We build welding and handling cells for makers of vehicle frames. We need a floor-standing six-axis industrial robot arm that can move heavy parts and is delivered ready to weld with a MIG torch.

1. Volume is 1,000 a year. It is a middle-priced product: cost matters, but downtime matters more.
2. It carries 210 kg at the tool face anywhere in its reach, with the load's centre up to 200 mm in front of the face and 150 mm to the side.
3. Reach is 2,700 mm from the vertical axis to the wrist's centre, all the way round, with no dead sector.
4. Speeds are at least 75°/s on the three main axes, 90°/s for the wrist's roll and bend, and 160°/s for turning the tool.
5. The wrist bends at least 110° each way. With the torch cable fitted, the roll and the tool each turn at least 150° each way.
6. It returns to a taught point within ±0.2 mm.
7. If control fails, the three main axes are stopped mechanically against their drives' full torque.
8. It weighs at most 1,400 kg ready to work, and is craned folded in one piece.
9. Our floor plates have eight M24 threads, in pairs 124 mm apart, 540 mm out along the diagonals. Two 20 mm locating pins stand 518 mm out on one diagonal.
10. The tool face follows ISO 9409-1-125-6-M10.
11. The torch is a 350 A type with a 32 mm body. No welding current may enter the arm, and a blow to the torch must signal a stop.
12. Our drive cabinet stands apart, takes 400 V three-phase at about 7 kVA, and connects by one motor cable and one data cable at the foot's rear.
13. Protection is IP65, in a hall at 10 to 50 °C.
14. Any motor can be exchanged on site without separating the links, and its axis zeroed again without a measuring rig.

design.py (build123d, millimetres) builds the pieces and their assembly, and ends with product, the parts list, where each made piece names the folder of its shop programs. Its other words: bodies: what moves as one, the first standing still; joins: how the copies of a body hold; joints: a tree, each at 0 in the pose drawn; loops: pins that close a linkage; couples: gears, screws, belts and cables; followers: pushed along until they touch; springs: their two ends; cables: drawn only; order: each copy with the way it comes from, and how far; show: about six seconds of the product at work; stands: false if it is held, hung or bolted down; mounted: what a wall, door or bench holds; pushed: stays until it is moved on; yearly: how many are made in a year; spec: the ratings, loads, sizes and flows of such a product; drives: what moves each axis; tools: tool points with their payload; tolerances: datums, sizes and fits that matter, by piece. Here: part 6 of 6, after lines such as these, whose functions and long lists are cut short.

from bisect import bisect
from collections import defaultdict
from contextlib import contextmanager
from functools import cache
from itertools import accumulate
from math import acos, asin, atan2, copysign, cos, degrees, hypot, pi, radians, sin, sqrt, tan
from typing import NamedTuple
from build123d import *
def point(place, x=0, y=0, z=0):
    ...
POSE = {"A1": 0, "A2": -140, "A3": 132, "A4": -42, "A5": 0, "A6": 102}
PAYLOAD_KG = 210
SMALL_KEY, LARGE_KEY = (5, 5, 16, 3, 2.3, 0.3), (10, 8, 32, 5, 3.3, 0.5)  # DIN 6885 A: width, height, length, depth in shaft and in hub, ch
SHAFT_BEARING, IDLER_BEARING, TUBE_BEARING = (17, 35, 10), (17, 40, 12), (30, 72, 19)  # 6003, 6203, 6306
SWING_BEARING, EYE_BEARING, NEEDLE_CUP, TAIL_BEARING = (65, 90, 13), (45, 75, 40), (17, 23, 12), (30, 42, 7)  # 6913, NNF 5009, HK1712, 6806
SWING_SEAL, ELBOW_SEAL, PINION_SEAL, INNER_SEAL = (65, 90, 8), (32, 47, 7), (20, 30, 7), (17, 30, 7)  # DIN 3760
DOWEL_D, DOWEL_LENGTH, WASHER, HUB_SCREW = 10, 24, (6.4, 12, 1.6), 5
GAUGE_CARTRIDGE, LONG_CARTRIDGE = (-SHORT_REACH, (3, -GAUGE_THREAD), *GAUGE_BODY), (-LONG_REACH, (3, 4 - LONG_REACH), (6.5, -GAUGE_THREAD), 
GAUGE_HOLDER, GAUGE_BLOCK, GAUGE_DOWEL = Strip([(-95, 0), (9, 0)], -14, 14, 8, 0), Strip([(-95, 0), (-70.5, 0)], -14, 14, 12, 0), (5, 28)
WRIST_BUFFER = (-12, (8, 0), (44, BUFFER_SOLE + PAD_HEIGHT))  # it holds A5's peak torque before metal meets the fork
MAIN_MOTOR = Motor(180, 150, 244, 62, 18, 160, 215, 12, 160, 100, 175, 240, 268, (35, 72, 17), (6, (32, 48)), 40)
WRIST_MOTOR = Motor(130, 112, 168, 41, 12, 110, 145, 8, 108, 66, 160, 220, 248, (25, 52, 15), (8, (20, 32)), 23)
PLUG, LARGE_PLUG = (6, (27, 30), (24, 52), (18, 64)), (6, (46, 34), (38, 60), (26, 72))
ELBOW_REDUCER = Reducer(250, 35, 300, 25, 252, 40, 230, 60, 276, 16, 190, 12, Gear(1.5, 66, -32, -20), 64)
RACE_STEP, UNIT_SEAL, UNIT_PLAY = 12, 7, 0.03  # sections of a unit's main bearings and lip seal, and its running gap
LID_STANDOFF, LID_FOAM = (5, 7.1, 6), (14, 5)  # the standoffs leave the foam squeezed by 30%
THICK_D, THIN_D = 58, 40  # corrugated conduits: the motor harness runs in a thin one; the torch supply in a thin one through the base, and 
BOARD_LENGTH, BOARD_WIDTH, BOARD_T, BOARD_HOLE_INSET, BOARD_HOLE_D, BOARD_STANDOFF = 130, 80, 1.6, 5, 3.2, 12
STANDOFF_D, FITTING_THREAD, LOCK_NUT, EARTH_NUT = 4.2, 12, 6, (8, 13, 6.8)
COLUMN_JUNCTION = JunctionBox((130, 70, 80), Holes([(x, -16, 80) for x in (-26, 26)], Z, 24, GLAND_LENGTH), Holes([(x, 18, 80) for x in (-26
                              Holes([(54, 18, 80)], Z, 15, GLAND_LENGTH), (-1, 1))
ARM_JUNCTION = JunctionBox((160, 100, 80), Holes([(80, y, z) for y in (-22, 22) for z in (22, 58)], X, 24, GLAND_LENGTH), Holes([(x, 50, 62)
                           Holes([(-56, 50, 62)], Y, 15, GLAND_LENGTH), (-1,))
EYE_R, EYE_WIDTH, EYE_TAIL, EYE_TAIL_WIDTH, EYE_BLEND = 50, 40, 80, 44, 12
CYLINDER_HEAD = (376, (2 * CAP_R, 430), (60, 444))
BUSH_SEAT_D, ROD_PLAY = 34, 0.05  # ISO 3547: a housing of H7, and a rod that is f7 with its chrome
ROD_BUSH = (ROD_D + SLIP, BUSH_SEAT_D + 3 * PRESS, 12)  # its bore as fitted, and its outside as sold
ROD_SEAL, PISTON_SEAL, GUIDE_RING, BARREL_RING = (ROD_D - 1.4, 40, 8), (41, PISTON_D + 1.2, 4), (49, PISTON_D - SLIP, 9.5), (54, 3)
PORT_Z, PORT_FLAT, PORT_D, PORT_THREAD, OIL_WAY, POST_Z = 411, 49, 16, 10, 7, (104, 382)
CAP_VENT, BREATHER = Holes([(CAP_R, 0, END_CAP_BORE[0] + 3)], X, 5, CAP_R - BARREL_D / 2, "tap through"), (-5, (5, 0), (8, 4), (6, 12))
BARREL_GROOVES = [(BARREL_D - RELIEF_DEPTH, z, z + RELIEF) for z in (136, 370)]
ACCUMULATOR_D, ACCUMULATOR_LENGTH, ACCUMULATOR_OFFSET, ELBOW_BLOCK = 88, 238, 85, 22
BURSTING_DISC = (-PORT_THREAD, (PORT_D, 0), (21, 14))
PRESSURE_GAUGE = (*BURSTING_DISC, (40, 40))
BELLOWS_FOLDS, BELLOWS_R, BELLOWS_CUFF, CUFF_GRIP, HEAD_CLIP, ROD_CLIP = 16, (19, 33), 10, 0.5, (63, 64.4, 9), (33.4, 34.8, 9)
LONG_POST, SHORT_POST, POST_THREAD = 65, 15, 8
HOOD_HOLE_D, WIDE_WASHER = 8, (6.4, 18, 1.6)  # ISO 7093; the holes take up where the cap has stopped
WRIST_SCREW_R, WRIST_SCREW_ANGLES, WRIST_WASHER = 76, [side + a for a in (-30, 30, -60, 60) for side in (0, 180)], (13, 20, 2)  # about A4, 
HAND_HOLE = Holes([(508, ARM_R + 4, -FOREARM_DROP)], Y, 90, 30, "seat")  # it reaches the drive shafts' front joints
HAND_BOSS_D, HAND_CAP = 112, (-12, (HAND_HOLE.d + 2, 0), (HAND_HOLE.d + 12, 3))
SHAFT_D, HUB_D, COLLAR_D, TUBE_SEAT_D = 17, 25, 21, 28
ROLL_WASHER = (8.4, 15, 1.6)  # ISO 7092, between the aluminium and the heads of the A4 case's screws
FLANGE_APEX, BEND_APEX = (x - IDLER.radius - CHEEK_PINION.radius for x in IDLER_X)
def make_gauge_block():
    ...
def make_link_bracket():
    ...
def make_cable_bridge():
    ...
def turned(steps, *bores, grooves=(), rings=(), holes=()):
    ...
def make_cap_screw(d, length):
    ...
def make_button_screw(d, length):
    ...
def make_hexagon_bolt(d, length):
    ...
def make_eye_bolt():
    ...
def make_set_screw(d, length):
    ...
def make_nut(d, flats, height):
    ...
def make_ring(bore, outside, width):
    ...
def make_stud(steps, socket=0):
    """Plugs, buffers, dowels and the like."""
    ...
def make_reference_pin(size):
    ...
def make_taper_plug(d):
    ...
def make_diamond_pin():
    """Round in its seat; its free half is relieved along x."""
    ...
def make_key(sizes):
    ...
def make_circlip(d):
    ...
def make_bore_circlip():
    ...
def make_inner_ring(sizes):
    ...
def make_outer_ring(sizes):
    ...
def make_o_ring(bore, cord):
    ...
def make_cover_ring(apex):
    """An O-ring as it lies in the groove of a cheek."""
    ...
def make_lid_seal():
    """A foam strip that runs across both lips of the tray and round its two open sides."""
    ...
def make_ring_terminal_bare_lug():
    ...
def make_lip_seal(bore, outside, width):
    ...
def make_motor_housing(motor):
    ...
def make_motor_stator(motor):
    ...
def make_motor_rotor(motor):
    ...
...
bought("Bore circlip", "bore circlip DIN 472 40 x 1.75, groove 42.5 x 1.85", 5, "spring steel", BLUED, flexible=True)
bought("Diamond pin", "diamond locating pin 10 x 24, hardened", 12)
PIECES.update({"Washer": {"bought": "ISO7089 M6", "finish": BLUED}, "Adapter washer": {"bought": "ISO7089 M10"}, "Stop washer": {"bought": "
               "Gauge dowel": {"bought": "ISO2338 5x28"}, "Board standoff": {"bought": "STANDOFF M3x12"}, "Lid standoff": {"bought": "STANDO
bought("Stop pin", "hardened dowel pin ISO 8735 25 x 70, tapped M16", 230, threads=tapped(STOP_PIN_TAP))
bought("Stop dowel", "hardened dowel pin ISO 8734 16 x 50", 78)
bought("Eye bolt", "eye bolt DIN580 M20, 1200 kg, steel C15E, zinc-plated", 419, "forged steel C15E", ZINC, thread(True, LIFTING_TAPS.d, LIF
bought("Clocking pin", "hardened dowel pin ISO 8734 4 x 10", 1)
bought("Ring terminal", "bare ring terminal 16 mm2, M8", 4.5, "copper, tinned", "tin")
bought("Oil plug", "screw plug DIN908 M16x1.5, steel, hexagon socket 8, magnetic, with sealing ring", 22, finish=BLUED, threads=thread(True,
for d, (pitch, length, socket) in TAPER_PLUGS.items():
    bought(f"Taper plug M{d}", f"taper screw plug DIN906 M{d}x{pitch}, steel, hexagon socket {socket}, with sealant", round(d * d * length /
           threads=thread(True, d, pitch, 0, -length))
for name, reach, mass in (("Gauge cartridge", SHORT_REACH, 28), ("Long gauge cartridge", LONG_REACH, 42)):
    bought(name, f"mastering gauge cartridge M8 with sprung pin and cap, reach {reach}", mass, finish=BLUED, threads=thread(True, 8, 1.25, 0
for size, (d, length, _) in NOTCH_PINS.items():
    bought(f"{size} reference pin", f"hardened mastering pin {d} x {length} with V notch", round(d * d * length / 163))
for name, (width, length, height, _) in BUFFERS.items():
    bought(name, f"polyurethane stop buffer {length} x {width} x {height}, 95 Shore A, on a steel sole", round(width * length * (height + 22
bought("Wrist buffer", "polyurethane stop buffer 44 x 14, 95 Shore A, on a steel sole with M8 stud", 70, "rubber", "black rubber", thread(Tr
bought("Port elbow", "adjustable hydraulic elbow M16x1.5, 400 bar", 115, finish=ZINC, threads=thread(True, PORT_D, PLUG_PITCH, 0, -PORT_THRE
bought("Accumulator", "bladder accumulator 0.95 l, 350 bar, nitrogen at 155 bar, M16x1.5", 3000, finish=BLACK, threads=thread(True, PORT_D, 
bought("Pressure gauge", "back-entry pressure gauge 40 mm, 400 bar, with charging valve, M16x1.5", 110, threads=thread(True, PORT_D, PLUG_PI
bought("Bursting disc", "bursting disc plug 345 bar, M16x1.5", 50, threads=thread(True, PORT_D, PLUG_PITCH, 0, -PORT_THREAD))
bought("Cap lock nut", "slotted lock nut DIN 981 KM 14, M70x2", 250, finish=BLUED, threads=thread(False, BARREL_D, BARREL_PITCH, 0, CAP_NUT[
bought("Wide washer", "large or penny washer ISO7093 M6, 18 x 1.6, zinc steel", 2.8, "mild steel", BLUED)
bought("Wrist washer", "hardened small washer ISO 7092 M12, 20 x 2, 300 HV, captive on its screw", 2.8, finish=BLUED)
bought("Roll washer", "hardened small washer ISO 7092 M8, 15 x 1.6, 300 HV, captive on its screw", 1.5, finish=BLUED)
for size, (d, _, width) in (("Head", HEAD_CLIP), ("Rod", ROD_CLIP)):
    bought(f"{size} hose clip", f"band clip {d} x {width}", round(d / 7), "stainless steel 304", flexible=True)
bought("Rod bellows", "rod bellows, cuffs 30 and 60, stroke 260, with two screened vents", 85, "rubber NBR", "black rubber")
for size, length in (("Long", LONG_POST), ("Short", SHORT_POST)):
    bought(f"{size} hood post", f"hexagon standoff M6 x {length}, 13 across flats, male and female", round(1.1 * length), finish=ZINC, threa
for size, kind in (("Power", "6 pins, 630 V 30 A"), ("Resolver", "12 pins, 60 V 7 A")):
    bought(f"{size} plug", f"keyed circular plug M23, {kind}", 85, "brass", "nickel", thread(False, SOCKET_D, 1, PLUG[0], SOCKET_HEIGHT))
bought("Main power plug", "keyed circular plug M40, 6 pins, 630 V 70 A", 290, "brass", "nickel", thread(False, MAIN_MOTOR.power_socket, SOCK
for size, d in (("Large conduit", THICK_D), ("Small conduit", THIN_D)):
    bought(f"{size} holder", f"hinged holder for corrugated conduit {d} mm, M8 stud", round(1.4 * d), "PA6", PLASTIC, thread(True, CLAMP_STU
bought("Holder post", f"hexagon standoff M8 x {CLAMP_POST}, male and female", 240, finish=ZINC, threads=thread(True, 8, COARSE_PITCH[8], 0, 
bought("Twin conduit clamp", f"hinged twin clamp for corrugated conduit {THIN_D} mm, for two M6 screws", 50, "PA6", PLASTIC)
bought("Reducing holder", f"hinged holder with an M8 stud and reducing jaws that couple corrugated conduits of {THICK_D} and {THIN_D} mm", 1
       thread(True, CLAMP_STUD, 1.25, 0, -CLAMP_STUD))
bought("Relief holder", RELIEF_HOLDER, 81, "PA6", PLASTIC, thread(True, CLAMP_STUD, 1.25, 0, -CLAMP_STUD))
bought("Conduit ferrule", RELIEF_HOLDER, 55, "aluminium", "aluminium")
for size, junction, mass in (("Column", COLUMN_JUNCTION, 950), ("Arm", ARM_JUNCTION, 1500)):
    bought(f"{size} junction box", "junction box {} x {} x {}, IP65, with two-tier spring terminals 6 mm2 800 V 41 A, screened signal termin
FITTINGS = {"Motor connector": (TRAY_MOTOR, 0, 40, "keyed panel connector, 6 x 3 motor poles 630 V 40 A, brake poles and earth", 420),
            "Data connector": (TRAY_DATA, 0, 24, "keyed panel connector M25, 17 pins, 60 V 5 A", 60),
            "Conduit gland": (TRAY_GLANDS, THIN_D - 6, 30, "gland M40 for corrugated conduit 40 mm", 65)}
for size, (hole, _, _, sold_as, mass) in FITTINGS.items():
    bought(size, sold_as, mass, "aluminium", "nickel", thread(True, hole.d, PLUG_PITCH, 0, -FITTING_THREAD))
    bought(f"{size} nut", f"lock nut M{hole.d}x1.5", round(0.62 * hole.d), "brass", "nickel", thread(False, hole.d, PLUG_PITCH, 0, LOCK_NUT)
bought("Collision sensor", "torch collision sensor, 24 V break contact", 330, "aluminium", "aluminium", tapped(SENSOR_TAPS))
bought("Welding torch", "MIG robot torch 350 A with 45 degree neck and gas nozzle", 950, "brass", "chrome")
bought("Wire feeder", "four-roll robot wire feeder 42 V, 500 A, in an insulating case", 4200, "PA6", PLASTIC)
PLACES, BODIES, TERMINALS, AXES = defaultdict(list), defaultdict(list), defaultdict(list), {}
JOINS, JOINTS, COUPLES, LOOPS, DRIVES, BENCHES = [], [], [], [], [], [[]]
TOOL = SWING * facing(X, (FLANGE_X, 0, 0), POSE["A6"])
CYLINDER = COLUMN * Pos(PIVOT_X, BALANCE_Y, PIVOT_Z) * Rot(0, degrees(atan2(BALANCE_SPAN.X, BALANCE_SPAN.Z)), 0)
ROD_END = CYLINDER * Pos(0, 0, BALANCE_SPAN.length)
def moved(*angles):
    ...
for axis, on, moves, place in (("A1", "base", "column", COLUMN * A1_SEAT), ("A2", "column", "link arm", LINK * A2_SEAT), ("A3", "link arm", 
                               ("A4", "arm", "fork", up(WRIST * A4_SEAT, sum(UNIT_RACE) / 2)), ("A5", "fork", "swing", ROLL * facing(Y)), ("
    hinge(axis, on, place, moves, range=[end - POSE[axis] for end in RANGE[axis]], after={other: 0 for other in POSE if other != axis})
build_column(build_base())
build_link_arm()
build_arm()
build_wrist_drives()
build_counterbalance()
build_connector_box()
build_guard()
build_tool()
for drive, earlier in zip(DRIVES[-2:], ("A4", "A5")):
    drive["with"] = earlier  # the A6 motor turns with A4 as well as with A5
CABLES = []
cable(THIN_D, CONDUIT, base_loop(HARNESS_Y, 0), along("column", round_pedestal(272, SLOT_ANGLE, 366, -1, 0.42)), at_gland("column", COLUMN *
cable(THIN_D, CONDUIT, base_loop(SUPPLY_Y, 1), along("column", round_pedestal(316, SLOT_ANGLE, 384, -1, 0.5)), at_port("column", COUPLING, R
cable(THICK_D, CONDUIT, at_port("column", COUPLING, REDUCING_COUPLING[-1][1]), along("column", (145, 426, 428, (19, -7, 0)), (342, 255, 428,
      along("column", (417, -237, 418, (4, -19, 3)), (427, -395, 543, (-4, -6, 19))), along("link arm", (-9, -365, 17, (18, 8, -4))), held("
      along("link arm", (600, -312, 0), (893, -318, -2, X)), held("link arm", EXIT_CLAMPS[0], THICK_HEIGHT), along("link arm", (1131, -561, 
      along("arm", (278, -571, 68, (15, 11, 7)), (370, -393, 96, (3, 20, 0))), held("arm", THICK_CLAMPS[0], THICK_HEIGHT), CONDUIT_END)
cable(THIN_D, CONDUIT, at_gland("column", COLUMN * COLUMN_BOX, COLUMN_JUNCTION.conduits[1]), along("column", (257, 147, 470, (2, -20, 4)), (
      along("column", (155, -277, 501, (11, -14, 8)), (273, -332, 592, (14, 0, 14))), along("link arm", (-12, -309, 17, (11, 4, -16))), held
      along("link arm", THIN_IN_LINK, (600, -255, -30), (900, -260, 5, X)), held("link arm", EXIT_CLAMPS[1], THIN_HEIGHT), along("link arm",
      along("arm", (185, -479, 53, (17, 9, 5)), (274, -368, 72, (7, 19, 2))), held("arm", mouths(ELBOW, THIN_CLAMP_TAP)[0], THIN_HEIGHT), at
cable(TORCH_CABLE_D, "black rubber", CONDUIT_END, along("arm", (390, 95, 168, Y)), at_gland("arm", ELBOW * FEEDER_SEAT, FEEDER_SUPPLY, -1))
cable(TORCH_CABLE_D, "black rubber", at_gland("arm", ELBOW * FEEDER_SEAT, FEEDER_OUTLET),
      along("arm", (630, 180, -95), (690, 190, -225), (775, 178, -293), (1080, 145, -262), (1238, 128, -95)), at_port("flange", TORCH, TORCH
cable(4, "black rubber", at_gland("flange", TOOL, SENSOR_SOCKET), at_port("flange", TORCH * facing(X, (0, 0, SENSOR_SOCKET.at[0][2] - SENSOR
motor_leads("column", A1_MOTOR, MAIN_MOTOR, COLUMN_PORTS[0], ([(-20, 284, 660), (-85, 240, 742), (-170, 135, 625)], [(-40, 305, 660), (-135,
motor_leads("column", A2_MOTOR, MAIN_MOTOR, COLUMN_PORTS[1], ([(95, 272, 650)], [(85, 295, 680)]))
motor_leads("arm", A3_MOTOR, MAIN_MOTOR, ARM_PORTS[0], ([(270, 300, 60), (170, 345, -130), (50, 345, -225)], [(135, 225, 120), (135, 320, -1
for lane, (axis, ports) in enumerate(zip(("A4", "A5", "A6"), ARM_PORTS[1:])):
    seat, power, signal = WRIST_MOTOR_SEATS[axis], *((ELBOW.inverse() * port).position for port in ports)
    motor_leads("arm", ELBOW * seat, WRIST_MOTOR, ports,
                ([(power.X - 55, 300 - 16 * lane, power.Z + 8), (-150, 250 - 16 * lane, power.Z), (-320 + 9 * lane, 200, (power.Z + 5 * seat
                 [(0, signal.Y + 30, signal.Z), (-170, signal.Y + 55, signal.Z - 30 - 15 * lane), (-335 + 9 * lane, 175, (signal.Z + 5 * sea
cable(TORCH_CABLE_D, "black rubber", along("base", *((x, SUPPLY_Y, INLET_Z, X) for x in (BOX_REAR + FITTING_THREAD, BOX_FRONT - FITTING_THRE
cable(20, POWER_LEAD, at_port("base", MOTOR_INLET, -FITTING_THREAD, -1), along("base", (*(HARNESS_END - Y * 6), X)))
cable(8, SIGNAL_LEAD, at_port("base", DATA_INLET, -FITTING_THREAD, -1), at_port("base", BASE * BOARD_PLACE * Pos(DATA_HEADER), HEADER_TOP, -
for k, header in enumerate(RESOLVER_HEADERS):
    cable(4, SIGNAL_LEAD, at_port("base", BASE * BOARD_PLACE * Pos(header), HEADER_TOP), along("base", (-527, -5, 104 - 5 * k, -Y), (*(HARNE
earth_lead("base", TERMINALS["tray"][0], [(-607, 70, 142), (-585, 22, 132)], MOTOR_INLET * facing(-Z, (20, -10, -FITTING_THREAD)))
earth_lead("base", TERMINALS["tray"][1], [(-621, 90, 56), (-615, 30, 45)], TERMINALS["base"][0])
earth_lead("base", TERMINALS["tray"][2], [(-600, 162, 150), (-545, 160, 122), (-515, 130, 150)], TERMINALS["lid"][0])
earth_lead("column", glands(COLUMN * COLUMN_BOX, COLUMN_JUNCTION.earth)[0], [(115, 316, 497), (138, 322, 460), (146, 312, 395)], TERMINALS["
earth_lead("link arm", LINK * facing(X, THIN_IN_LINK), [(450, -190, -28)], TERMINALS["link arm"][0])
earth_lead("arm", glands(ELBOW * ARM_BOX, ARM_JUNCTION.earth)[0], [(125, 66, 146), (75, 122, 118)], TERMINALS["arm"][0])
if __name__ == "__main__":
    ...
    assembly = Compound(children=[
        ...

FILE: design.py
        *[place * make_motor_rotor(MAIN_MOTOR) for place in PLACES["Main motor rotor"]],  # Main motor rotor
        *[place * make_outer_ring(MAIN_MOTOR.bearing) for place in PLACES["Main motor bearing outer ring"]],  # Main motor bearing outer ring
        *[place * make_inner_ring(MAIN_MOTOR.bearing) for place in PLACES["Main motor bearing inner ring"]],  # Main motor bearing inner ring
        *[place * make_key(LARGE_KEY) for place in PLACES["Key 10x8x32"]],  # Key 10x8x32
        *[place * make_motor_plug(LARGE_PLUG, MAIN_MOTOR.power_socket) for place in PLACES["Main power plug"]],  # Main power plug
        *[place * make_motor_plug() for place in PLACES["Power plug"]],  # Power plug
        *[place * make_motor_plug() for place in PLACES["Resolver plug"]],  # Resolver plug
        *[place * make_conduit_holder(THICK_D) for place in PLACES["Large conduit holder"]],  # Large conduit holder
        *[place * make_conduit_holder(THIN_D) for place in PLACES["Small conduit holder"]],  # Small conduit holder
        *[place * make_junction_box(COLUMN_JUNCTION) for place in PLACES["Column junction box"]],  # Column junction box
        *[place * make_ring_terminal_bare_lug() for place in PLACES["Ring terminal"]],  # Ring terminal
        *[place * make_stud(GAUGE_CARTRIDGE) for place in PLACES["Gauge cartridge"]],  # Gauge cartridge
        *[place * make_stud(LONG_CARTRIDGE) for place in PLACES["Long gauge cartridge"]],  # Long gauge cartridge
        *[place * make_reference_pin("Short") for place in PLACES["Short reference pin"]],  # Short reference pin
        *[place * make_reference_pin("Roll") for place in PLACES["Roll reference pin"]],  # Roll reference pin
        *[place * make_reference_pin("Elbow") for place in PLACES["Elbow reference pin"]],  # Elbow reference pin
        *[place * make_reference_pin("Base") for place in PLACES["Base reference pin"]],  # Base reference pin
        *[place * make_taper_plug(8) for place in PLACES["Taper plug M8"]],  # Taper plug M8
        *[place * make_lip_seal(*ELBOW_SEAL) for place in PLACES["Elbow seal"]],  # Elbow seal
        *[place * make_reducer_case(ELBOW_REDUCER) for place in PLACES["Elbow reducer case"]],  # Elbow reducer case
        *[place * make_reducer_carrier(ELBOW_REDUCER) for place in PLACES["Elbow reducer carrier"]],  # Elbow reducer carrier
        *[place * make_reducer_bearing(ELBOW_REDUCER) for place in PLACES["Elbow reducer main bearing"]],  # Elbow reducer main bearing
        *[place * make_reducer_seal(ELBOW_REDUCER) for place in PLACES["Elbow reducer seal"]],  # Elbow reducer seal
        *[place * make_reducer_crank(ELBOW_REDUCER) for place in PLACES["Elbow reducer crank"]],  # Elbow reducer crank
        *[place * make_ring(NEEDLE_CUP[0] + UNIT_PLAY, *NEEDLE_CUP[1:]) for place in PLACES["Needle bearing"]],  # Needle bearing
        *[place * make_key(SMALL_KEY) for place in PLACES["Key 5x5x16"]],  # Key 5x5x16
        *[place * make_mitre_gear(TUBE_SEAT_D) for place in PLACES["Tube mitre gear"]],  # Tube mitre gear
        *[place * make_outer_ring(TUBE_BEARING) for place in PLACES["Bearing 6306 outer ring"]],  # Bearing 6306 outer ring
        *[place * make_inner_ring(TUBE_BEARING) for place in PLACES["Bearing 6306 inner ring"]],  # Bearing 6306 inner ring
        *[place * make_outer_ring(TAIL_BEARING) for place in PLACES["Bearing 6806 outer ring"]],  # Bearing 6806 outer ring
        *[place * make_inner_ring(TAIL_BEARING) for place in PLACES["Bearing 6806 inner ring"]],  # Bearing 6806 inner ring
        *[place * make_circlip(30) for place in PLACES["Circlip 30"]],  # Circlip 30
        *[place * make_circlip(17) for place in PLACES["Circlip 17"]],  # Circlip 17
        *[place * make_mitre_gear(SHAFT_D) for place in PLACES["Mitre gear"]],  # Mitre gear
        *[place * make_roll_reducer_case() for place in PLACES["Roll reducer case"]],  # Roll reducer case
        *[place * make_roll_reducer_carrier() for place in PLACES["Roll reducer carrier"]],  # Roll reducer carrier
        *[place * make_roll_reducer_sleeve() for place in PLACES["Roll reducer sleeve"]],  # Roll reducer sleeve
        *[place * make_circlip(28) for place in PLACES["Circlip 28"]],  # Circlip 28
        *[place * make_outer_ring(SHAFT_BEARING) for place in PLACES["Bearing 6003 outer ring"]],  # Bearing 6003 outer ring
        *[place * make_inner_ring(SHAFT_BEARING) for place in PLACES["Bearing 6003 inner ring"]],  # Bearing 6003 inner ring
        *[place * make_lip_seal(*PINION_SEAL) for place in PLACES["Pinion shaft seal"]],  # Pinion shaft seal
        *[place * make_outer_ring(SHAFT_BEARING) for place in PLACES["Sealed bearing 6003 outer ring"]],  # Sealed bearing 6003 outer ring
        *[place * make_inner_ring(SHAFT_BEARING) for place in PLACES["Sealed bearing 6003 inner ring"]],  # Sealed bearing 6003 inner ring
        *[place * make_joint_yoke() for place in PLACES["Joint yoke"]],  # Joint yoke
        *[place * make_joint_yoke(splined=True) for place in PLACES["Splined joint yoke"]],  # Splined joint yoke
        *[place * make_joint_cross() for place in PLACES["Joint cross"]],  # Joint cross
        *[place * make_lip_seal(*INNER_SEAL) for place in PLACES["Inner shaft seal"]],  # Inner shaft seal
        *[place * make_stud((0, (DOWEL_D, DOWEL_LENGTH))) for place in PLACES["Dowel"]],  # Dowel
        *[place * make_diamond_pin() for place in PLACES["Diamond pin"]],  # Diamond pin
        *[place * make_outer_ring(SWING_BEARING) for place in PLACES["Bearing 6913 outer ring"]],  # Bearing 6913 outer ring
        *[place * make_inner_ring(SWING_BEARING) for place in PLACES["Bearing 6913 inner ring"]],  # Bearing 6913 inner ring
        *[place * make_lip_seal(*SWING_SEAL) for place in PLACES["Swing seal"]],  # Swing seal
        *[place * make_wrist_reducer_case() for place in PLACES["Wrist reducer case"]],  # Wrist reducer case
        *[place * make_wrist_reducer_carrier() for place in PLACES["Wrist reducer carrier"]],  # Wrist reducer carrier
        *[place * make_wrist_reducer_sleeve() for place in PLACES["Wrist reducer sleeve"]],  # Wrist reducer sleeve
        *[place * make_outer_ring(IDLER_BEARING) for place in PLACES["Bearing 6203 outer ring"]],  # Bearing 6203 outer ring
        *[place * make_inner_ring(IDLER_BEARING) for place in PLACES["Bearing 6203 inner ring"]],  # Bearing 6203 inner ring
        *[place * make_bore_circlip() for place in PLACES["Bore circlip"]],  # Bore circlip
        *[place * make_cover_ring(BEND_APEX) for place in PLACES["Long cover seal"]],  # Long cover seal
        *[place * make_cover_ring(FLANGE_APEX) for place in PLACES["Short cover seal"]],  # Short cover seal
        *[place * make_stud(WRIST_BUFFER) for place in PLACES["Wrist buffer"]],  # Wrist buffer
        *[place * make_taper_plug(18) for place in PLACES["Taper plug M18"]],  # Taper plug M18
        *[place * make_wire_feeder() for place in PLACES["Wire feeder"]],  # Wire feeder
        *[place * make_junction_box(ARM_JUNCTION) for place in PLACES["Arm junction box"]],  # Arm junction box
        *[place * turned(HAND_CAP, (HAND_CAP[0], (HAND_HOLE.d - 12, 0))) for place in PLACES["Hand hole cap"]],  # Hand hole cap
        *[place * make_motor_housing(WRIST_MOTOR) for place in PLACES["Wrist motor housing"]],  # Wrist motor housing
        *[place * make_motor_stator(WRIST_MOTOR) for place in PLACES["Wrist motor stator"]],  # Wrist motor stator
        *[place * make_motor_end_shield(WRIST_MOTOR) for place in PLACES["Wrist motor end shield"]],  # Wrist motor end shield
        *[place * make_motor_brake(WRIST_MOTOR) for place in PLACES["Wrist motor brake"]],  # Wrist motor brake
        *[place * make_motor_resolver(WRIST_MOTOR) for place in PLACES["Wrist motor resolver"]],  # Wrist motor resolver
        *[place * make_motor_rotor(WRIST_MOTOR) for place in PLACES["Wrist motor rotor"]],  # Wrist motor rotor
        *[place * make_outer_ring(WRIST_MOTOR.bearing) for place in PLACES["Wrist motor bearing outer ring"]],  # Wrist motor bearing outer ring
        *[place * make_inner_ring(WRIST_MOTOR.bearing) for place in PLACES["Wrist motor bearing inner ring"]],  # Wrist motor bearing inner ring
        *[place * make_ring(*ROD_SEAL) for place in PLACES["Rod seal"]],  # Rod seal
        *[place * make_ring(*ROD_BUSH) for place in PLACES["Rod bush"]],  # Rod bush
        *[place * make_ring(*PISTON_SEAL) for place in PLACES["Piston seal"]],  # Piston seal
        *[place * make_ring(*GUIDE_RING) for place in PLACES["Guide ring"]],  # Guide ring
        *[place * make_stud(BREATHER) for place in PLACES["Breather"]],  # Breather
        *[place * make_accumulator_band() for place in PLACES["Accumulator band clip"]],  # Accumulator band clip
        *[place * make_bellows() for place in PLACES["Rod bellows"]],  # Rod bellows
        *[place * make_ring(*HEAD_CLIP) for place in PLACES["Head hose clip"]],  # Head hose clip
        *[place * make_ring(*ROD_CLIP) for place in PLACES["Rod hose clip"]],  # Rod hose clip
        *[place * make_outer_ring(EYE_BEARING) for place in PLACES["Eye bearing outer ring"]],  # Eye bearing outer ring
        *[place * make_inner_ring(EYE_BEARING) for place in PLACES["Eye bearing inner ring"]],  # Eye bearing inner ring
        *[place * make_port_elbow() for place in PLACES["Port elbow"]],  # Port elbow
        *[place * make_accumulator() for place in PLACES["Accumulator"]],  # Accumulator
        *[place * make_stud(PRESSURE_GAUGE) for place in PLACES["Pressure gauge"]],  # Pressure gauge
        *[place * make_post(SHORT_POST) for place in PLACES["Short hood post"]],  # Short hood post
        *[place * make_ring(*WASHER) for place in PLACES["Washer"]],  # Washer
        *[place * make_post(LONG_POST) for place in PLACES["Long hood post"]],  # Long hood post
        *[place * make_ring(3, STANDOFF_D, BOARD_STANDOFF) for place in PLACES["Board standoff"]],  # Board standoff
        *[place * make_ring(*LID_STANDOFF) for place in PLACES["Lid standoff"]],  # Lid standoff
        *[place * make_wall_fitting(*FITTINGS["Motor connector"][:3]) for place in PLACES["Motor connector"]],  # Motor connector
        *[place * make_lock_nut(FITTINGS["Motor connector"][0]) for place in PLACES["Motor connector nut"]],  # Motor connector nut
        *[place * make_wall_fitting(*FITTINGS["Data connector"][:3]) for place in PLACES["Data connector"]],  # Data connector
        *[place * make_lock_nut(FITTINGS["Data connector"][0]) for place in PLACES["Data connector nut"]],  # Data connector nut
        *[place * make_wall_fitting(*FITTINGS["Conduit gland"][:3]) for place in PLACES["Conduit gland"]],  # Conduit gland
        *[place * make_lock_nut(FITTINGS["Conduit gland"][0]) for place in PLACES["Conduit gland nut"]],  # Conduit gland nut
        *[place * make_nut(*EARTH_NUT) for place in PLACES["Earth nut"]],  # Earth nut
        *[place * make_lid_seal() for place in PLACES["Lid seal"]],  # Lid seal
        *[place * make_collision_sensor() for place in PLACES["Collision sensor"]],  # Collision sensor
        *[place * make_welding_torch() for place in PLACES["Welding torch"]],  # Welding torch
        *[place * make_o_ring(354, 2) for place in PLACES["O-ring 354x2"]],  # O-ring 354x2
        *[place * make_o_ring(166, 2) for place in PLACES["O-ring 166x2"]],  # O-ring 166x2
        *[place * make_o_ring(254, 2) for place in PLACES["O-ring 254x2"]],  # O-ring 254x2
        *[place * make_o_ring(165, 2) for place in PLACES["O-ring 165x2"]],  # O-ring 165x2
        *[place * make_o_ring(145, 2) for place in PLACES["O-ring 145x2"]],  # O-ring 145x2
        *[place * make_o_ring(62, 2) for place in PLACES["O-ring 62x2"]],  # O-ring 62x2
        *[place * make_o_ring(125, 2) for place in PLACES["O-ring 125x2"]],  # O-ring 125x2
        *[place * make_o_ring(54, 3) for place in PLACES["O-ring 54x3"]],  # O-ring 54x3
        *[place * make_o_ring(25, 2) for place in PLACES["O-ring 25x2"]],  # O-ring 25x2
        *[place * make_cap_screw(12, 55) for place in PLACES["Cap screw M12x55"]],  # Cap screw M12x55
        *[place * make_cap_screw(16, 20) for place in PLACES["Cap screw M16x20, thread lock"]],  # Cap screw M16x20, thread lock
        *[place * make_cap_screw(6, 12) for place in PLACES["Cap screw M6x12, thread lock"]],  # Cap screw M6x12, thread lock
        *[place * make_cap_screw(6, 20) for place in PLACES["Cap screw M6x20, thread lock"]],  # Cap screw M6x20, thread lock
        *[place * make_cap_screw(6, 30) for place in PLACES["Cap screw M6x30, thread lock"]],  # Cap screw M6x30, thread lock
        *[place * make_cap_screw(5, 16) for place in PLACES["Cap screw M5x16, thread lock"]],  # Cap screw M5x16, thread lock
        *[place * make_cap_screw(16, 60) for place in PLACES["Cap screw M16x60"]],  # Cap screw M16x60
        *[place * make_set_screw(8, 8) for place in PLACES["Set screw M8x8, thread lock"]],  # Set screw M8x8, thread lock
        *[place * make_cap_screw(12, 35) for place in PLACES["Cap screw M12x35"]],  # Cap screw M12x35
        *[place * make_hexagon_bolt(20, 20) for place in PLACES["Hexagon bolt M20x20"]],  # Hexagon bolt M20x20
        *[place * make_button_screw(6, 12) for place in PLACES["Button screw M6x12"]],  # Button screw M6x12
        *[place * make_cap_screw(6, 16) for place in PLACES["Cap screw M6x16"]],  # Cap screw M6x16
        *[place * make_hexagon_bolt(8, 12) for place in PLACES["Hexagon bolt M8x12"]],  # Hexagon bolt M8x12
        *[place * make_cap_screw(10, 80) for place in PLACES["Cap screw M10x80"]],  # Cap screw M10x80
        *[place * make_button_screw(6, 8) for place in PLACES["Button screw M6x8"]],  # Button screw M6x8
        *[place * make_cap_screw(12, 45) for place in PLACES["Cap screw M12x45"]],  # Cap screw M12x45
        *[place * make_cap_screw(10, 60) for place in PLACES["Cap screw M10x60"]],  # Cap screw M10x60
        *[place * make_set_screw(5, 5) for place in PLACES["Set screw M5x5, thread lock"]],  # Set screw M5x5, thread lock
        *[place * make_cap_screw(8, 80) for place in PLACES["Cap screw M8x80"]],  # Cap screw M8x80
        *[place * make_cap_screw(5, 12) for place in PLACES["Cap screw M5x12, thread lock"]],  # Cap screw M5x12, thread lock
        *[place * make_cap_screw(8, 60) for place in PLACES["Cap screw M8x60"]],  # Cap screw M8x60
        *[place * make_cap_screw(10, 30) for place in PLACES["Cap screw M10x30, thread lock"]],  # Cap screw M10x30, thread lock
        *[place * make_cap_screw(6, 35) for place in PLACES["Cap screw M6x35, thread lock"]],  # Cap screw M6x35, thread lock
        *[place * make_cap_screw(6, 20) for place in PLACES["Cap screw M6x20"]],  # Cap screw M6x20
        *[place * make_cap_screw(8, 20) for place in PLACES["Cap screw M8x20, thread lock"]],  # Cap screw M8x20, thread lock
        *[place * make_hexagon_bolt(8, 16) for place in PLACES["Hexagon bolt M8x16"]],  # Hexagon bolt M8x16
        *[place * make_cap_screw(8, 25) for place in PLACES["Cap screw M8x25"]],  # Cap screw M8x25
        *[place * make_set_screw(6, 6) for place in PLACES["Set screw M6x6, thread lock"]],  # Set screw M6x6, thread lock
        *[place * make_cap_screw(8, 30) for place in PLACES["Cap screw M8x30"]],  # Cap screw M8x30
        *[place * make_cap_screw(3, 8) for place in PLACES["Cap screw M3x8"]],  # Cap screw M3x8
        *[place * make_button_screw(5, 8) for place in PLACES["Button screw M5x8"]],  # Button screw M5x8
        *[place * make_button_screw(6, 16) for place in PLACES["Button screw M6x16"]],  # Button screw M6x16
        *[place * make_cap_screw(10, 20) for place in PLACES["Cap screw M10x20, thread lock"]],  # Cap screw M10x20, thread lock
        *[place * make_cap_screw(5, 35) for place in PLACES["Cap screw M5x35"]],  # Cap screw M5x35
        *[place * make_set_screw(8, 10) for place in PLACES["Set screw M8x10, thread lock"]],  # Set screw M8x10, thread lock
        *[place * make_stud(BURSTING_DISC) for place in PLACES["Bursting disc"]],  # Bursting disc
        *[place * make_cap_lock_nut() for place in PLACES["Cap lock nut"]],  # Cap lock nut
        *[place * make_ring(*WIDE_WASHER) for place in PLACES["Wide washer"]],  # Wide washer
        *[place * make_eye_bolt() for place in PLACES["Eye bolt"]],  # Eye bolt
        *[place * make_cap_screw(12, 55) for place in PLACES["Cap screw M12x55, thread lock"]],  # Cap screw M12x55, thread lock
        *[place * make_ring(*WRIST_WASHER) for place in PLACES["Wrist washer"]],  # Wrist washer
        *[place * make_ring(*ROLL_WASHER) for place in PLACES["Roll washer"]],  # Roll washer
        *[place * make_stud((0, GAUGE_DOWEL)) for place in PLACES["Gauge dowel"]],  # Gauge dowel
        *[place * make_gauge_block() for place in PLACES["Gauge block"]],  # Gauge block
        *[place * make_taper_plug(10) for place in PLACES["Taper plug M10"]],  # Taper plug M10
        *[place * make_twin_conduit_clamp() for place in PLACES["Twin conduit clamp"]],  # Twin conduit clamp
        *[place * make_cable_bridge() for place in PLACES["Cable bridge"]],  # Cable bridge
        *[place * make_link_bracket() for place in PLACES["Link bracket"]],  # Link bracket
        *[place * make_reducing_holder() for place in PLACES["Reducing holder"]],  # Reducing holder
    ])

product = {
    "name": "Six-axis industrial robot arm, 210 kg payload, with welding torch",
    "yearly": 1000,
    "pieces": PIECES,
    "bodies": dict(BODIES),
    "joins": JOINS,
    "joints": JOINTS,
    "loops": LOOPS,
    "couples": COUPLES,
    "followers": [{"joint": "trailing stop", "between": ["Trailing stop-1", "Rotating column-1"], "pushed": True}],
    # The gas in the accumulators pulls the rod in with 24 to 31 kN (169 to 217 bar). A fast stroke gives 36 kN and 257 bar at 20 C, and 42 kN and 298 bar at 55 C.
    "springs": [{"copy": "Rod bellows-1", "from": ["cylinder", list(point(CYLINDER, z=CYLINDER_HEAD[1][1]))], "to": ["rod", list(point(ROD_END, z=-EYE_TAIL))]}],
    "drives": DRIVES,
    "tools": [{"on": "Tool flange-1", "at": list(TOOL.position), "payload_kg": PAYLOAD_KG}],
    "cables": CABLES,
    "order": BENCHES[0],
    "show": [
        {"move": moved(-35, -90, 90, 0, 45, 90), "seconds": 1.5},
        {"move": moved(-35, -58, 92, 25, 36, 60), "seconds": 0.8},
        {"move": moved(30, -58, 92, -25, 36, 140), "seconds": 2.4, "steady": True},
        {"move": moved(30, -95, 60, 70, -50, 200), "seconds": 1.2},
        {"move": moved(*POSE.values()), "seconds": 1.4},
    ],
    "stands": False,
    "mounted": ["Base frame-1"],
    "spec": {"grams": 1260000, "volts": 400, "watts": 7000, "ip": 65, "mates": [["Tool flange-1", "PCD 125"]],
             "flows": [{"of": "oil", "bar": 300, "in": list(point(CYLINDER, ACCUMULATOR_OFFSET, 0, PORT_Z - 80)), "out": list(point(CYLINDER, 0, 20, BARREL_GROOVES[1][1])), "bore": 5}]},
    "tolerances": {"Cylinder head": {"general": "ISO 2768-mK", "features": [{"at": [BUSH_SEAT_D / 2, 0, CYLINDER_HEAD[-1][1] - ROD_BUSH[2] / 2], "size": "H7", "ra": 1.6}]},
                   "together": [["Gauge holder", "Swing housing"], ["Gauge holder", "Gauge block"], ["Gauge block", "Wrist input housing"], ["Gauge holder", "Wrist input housing"]]},
}
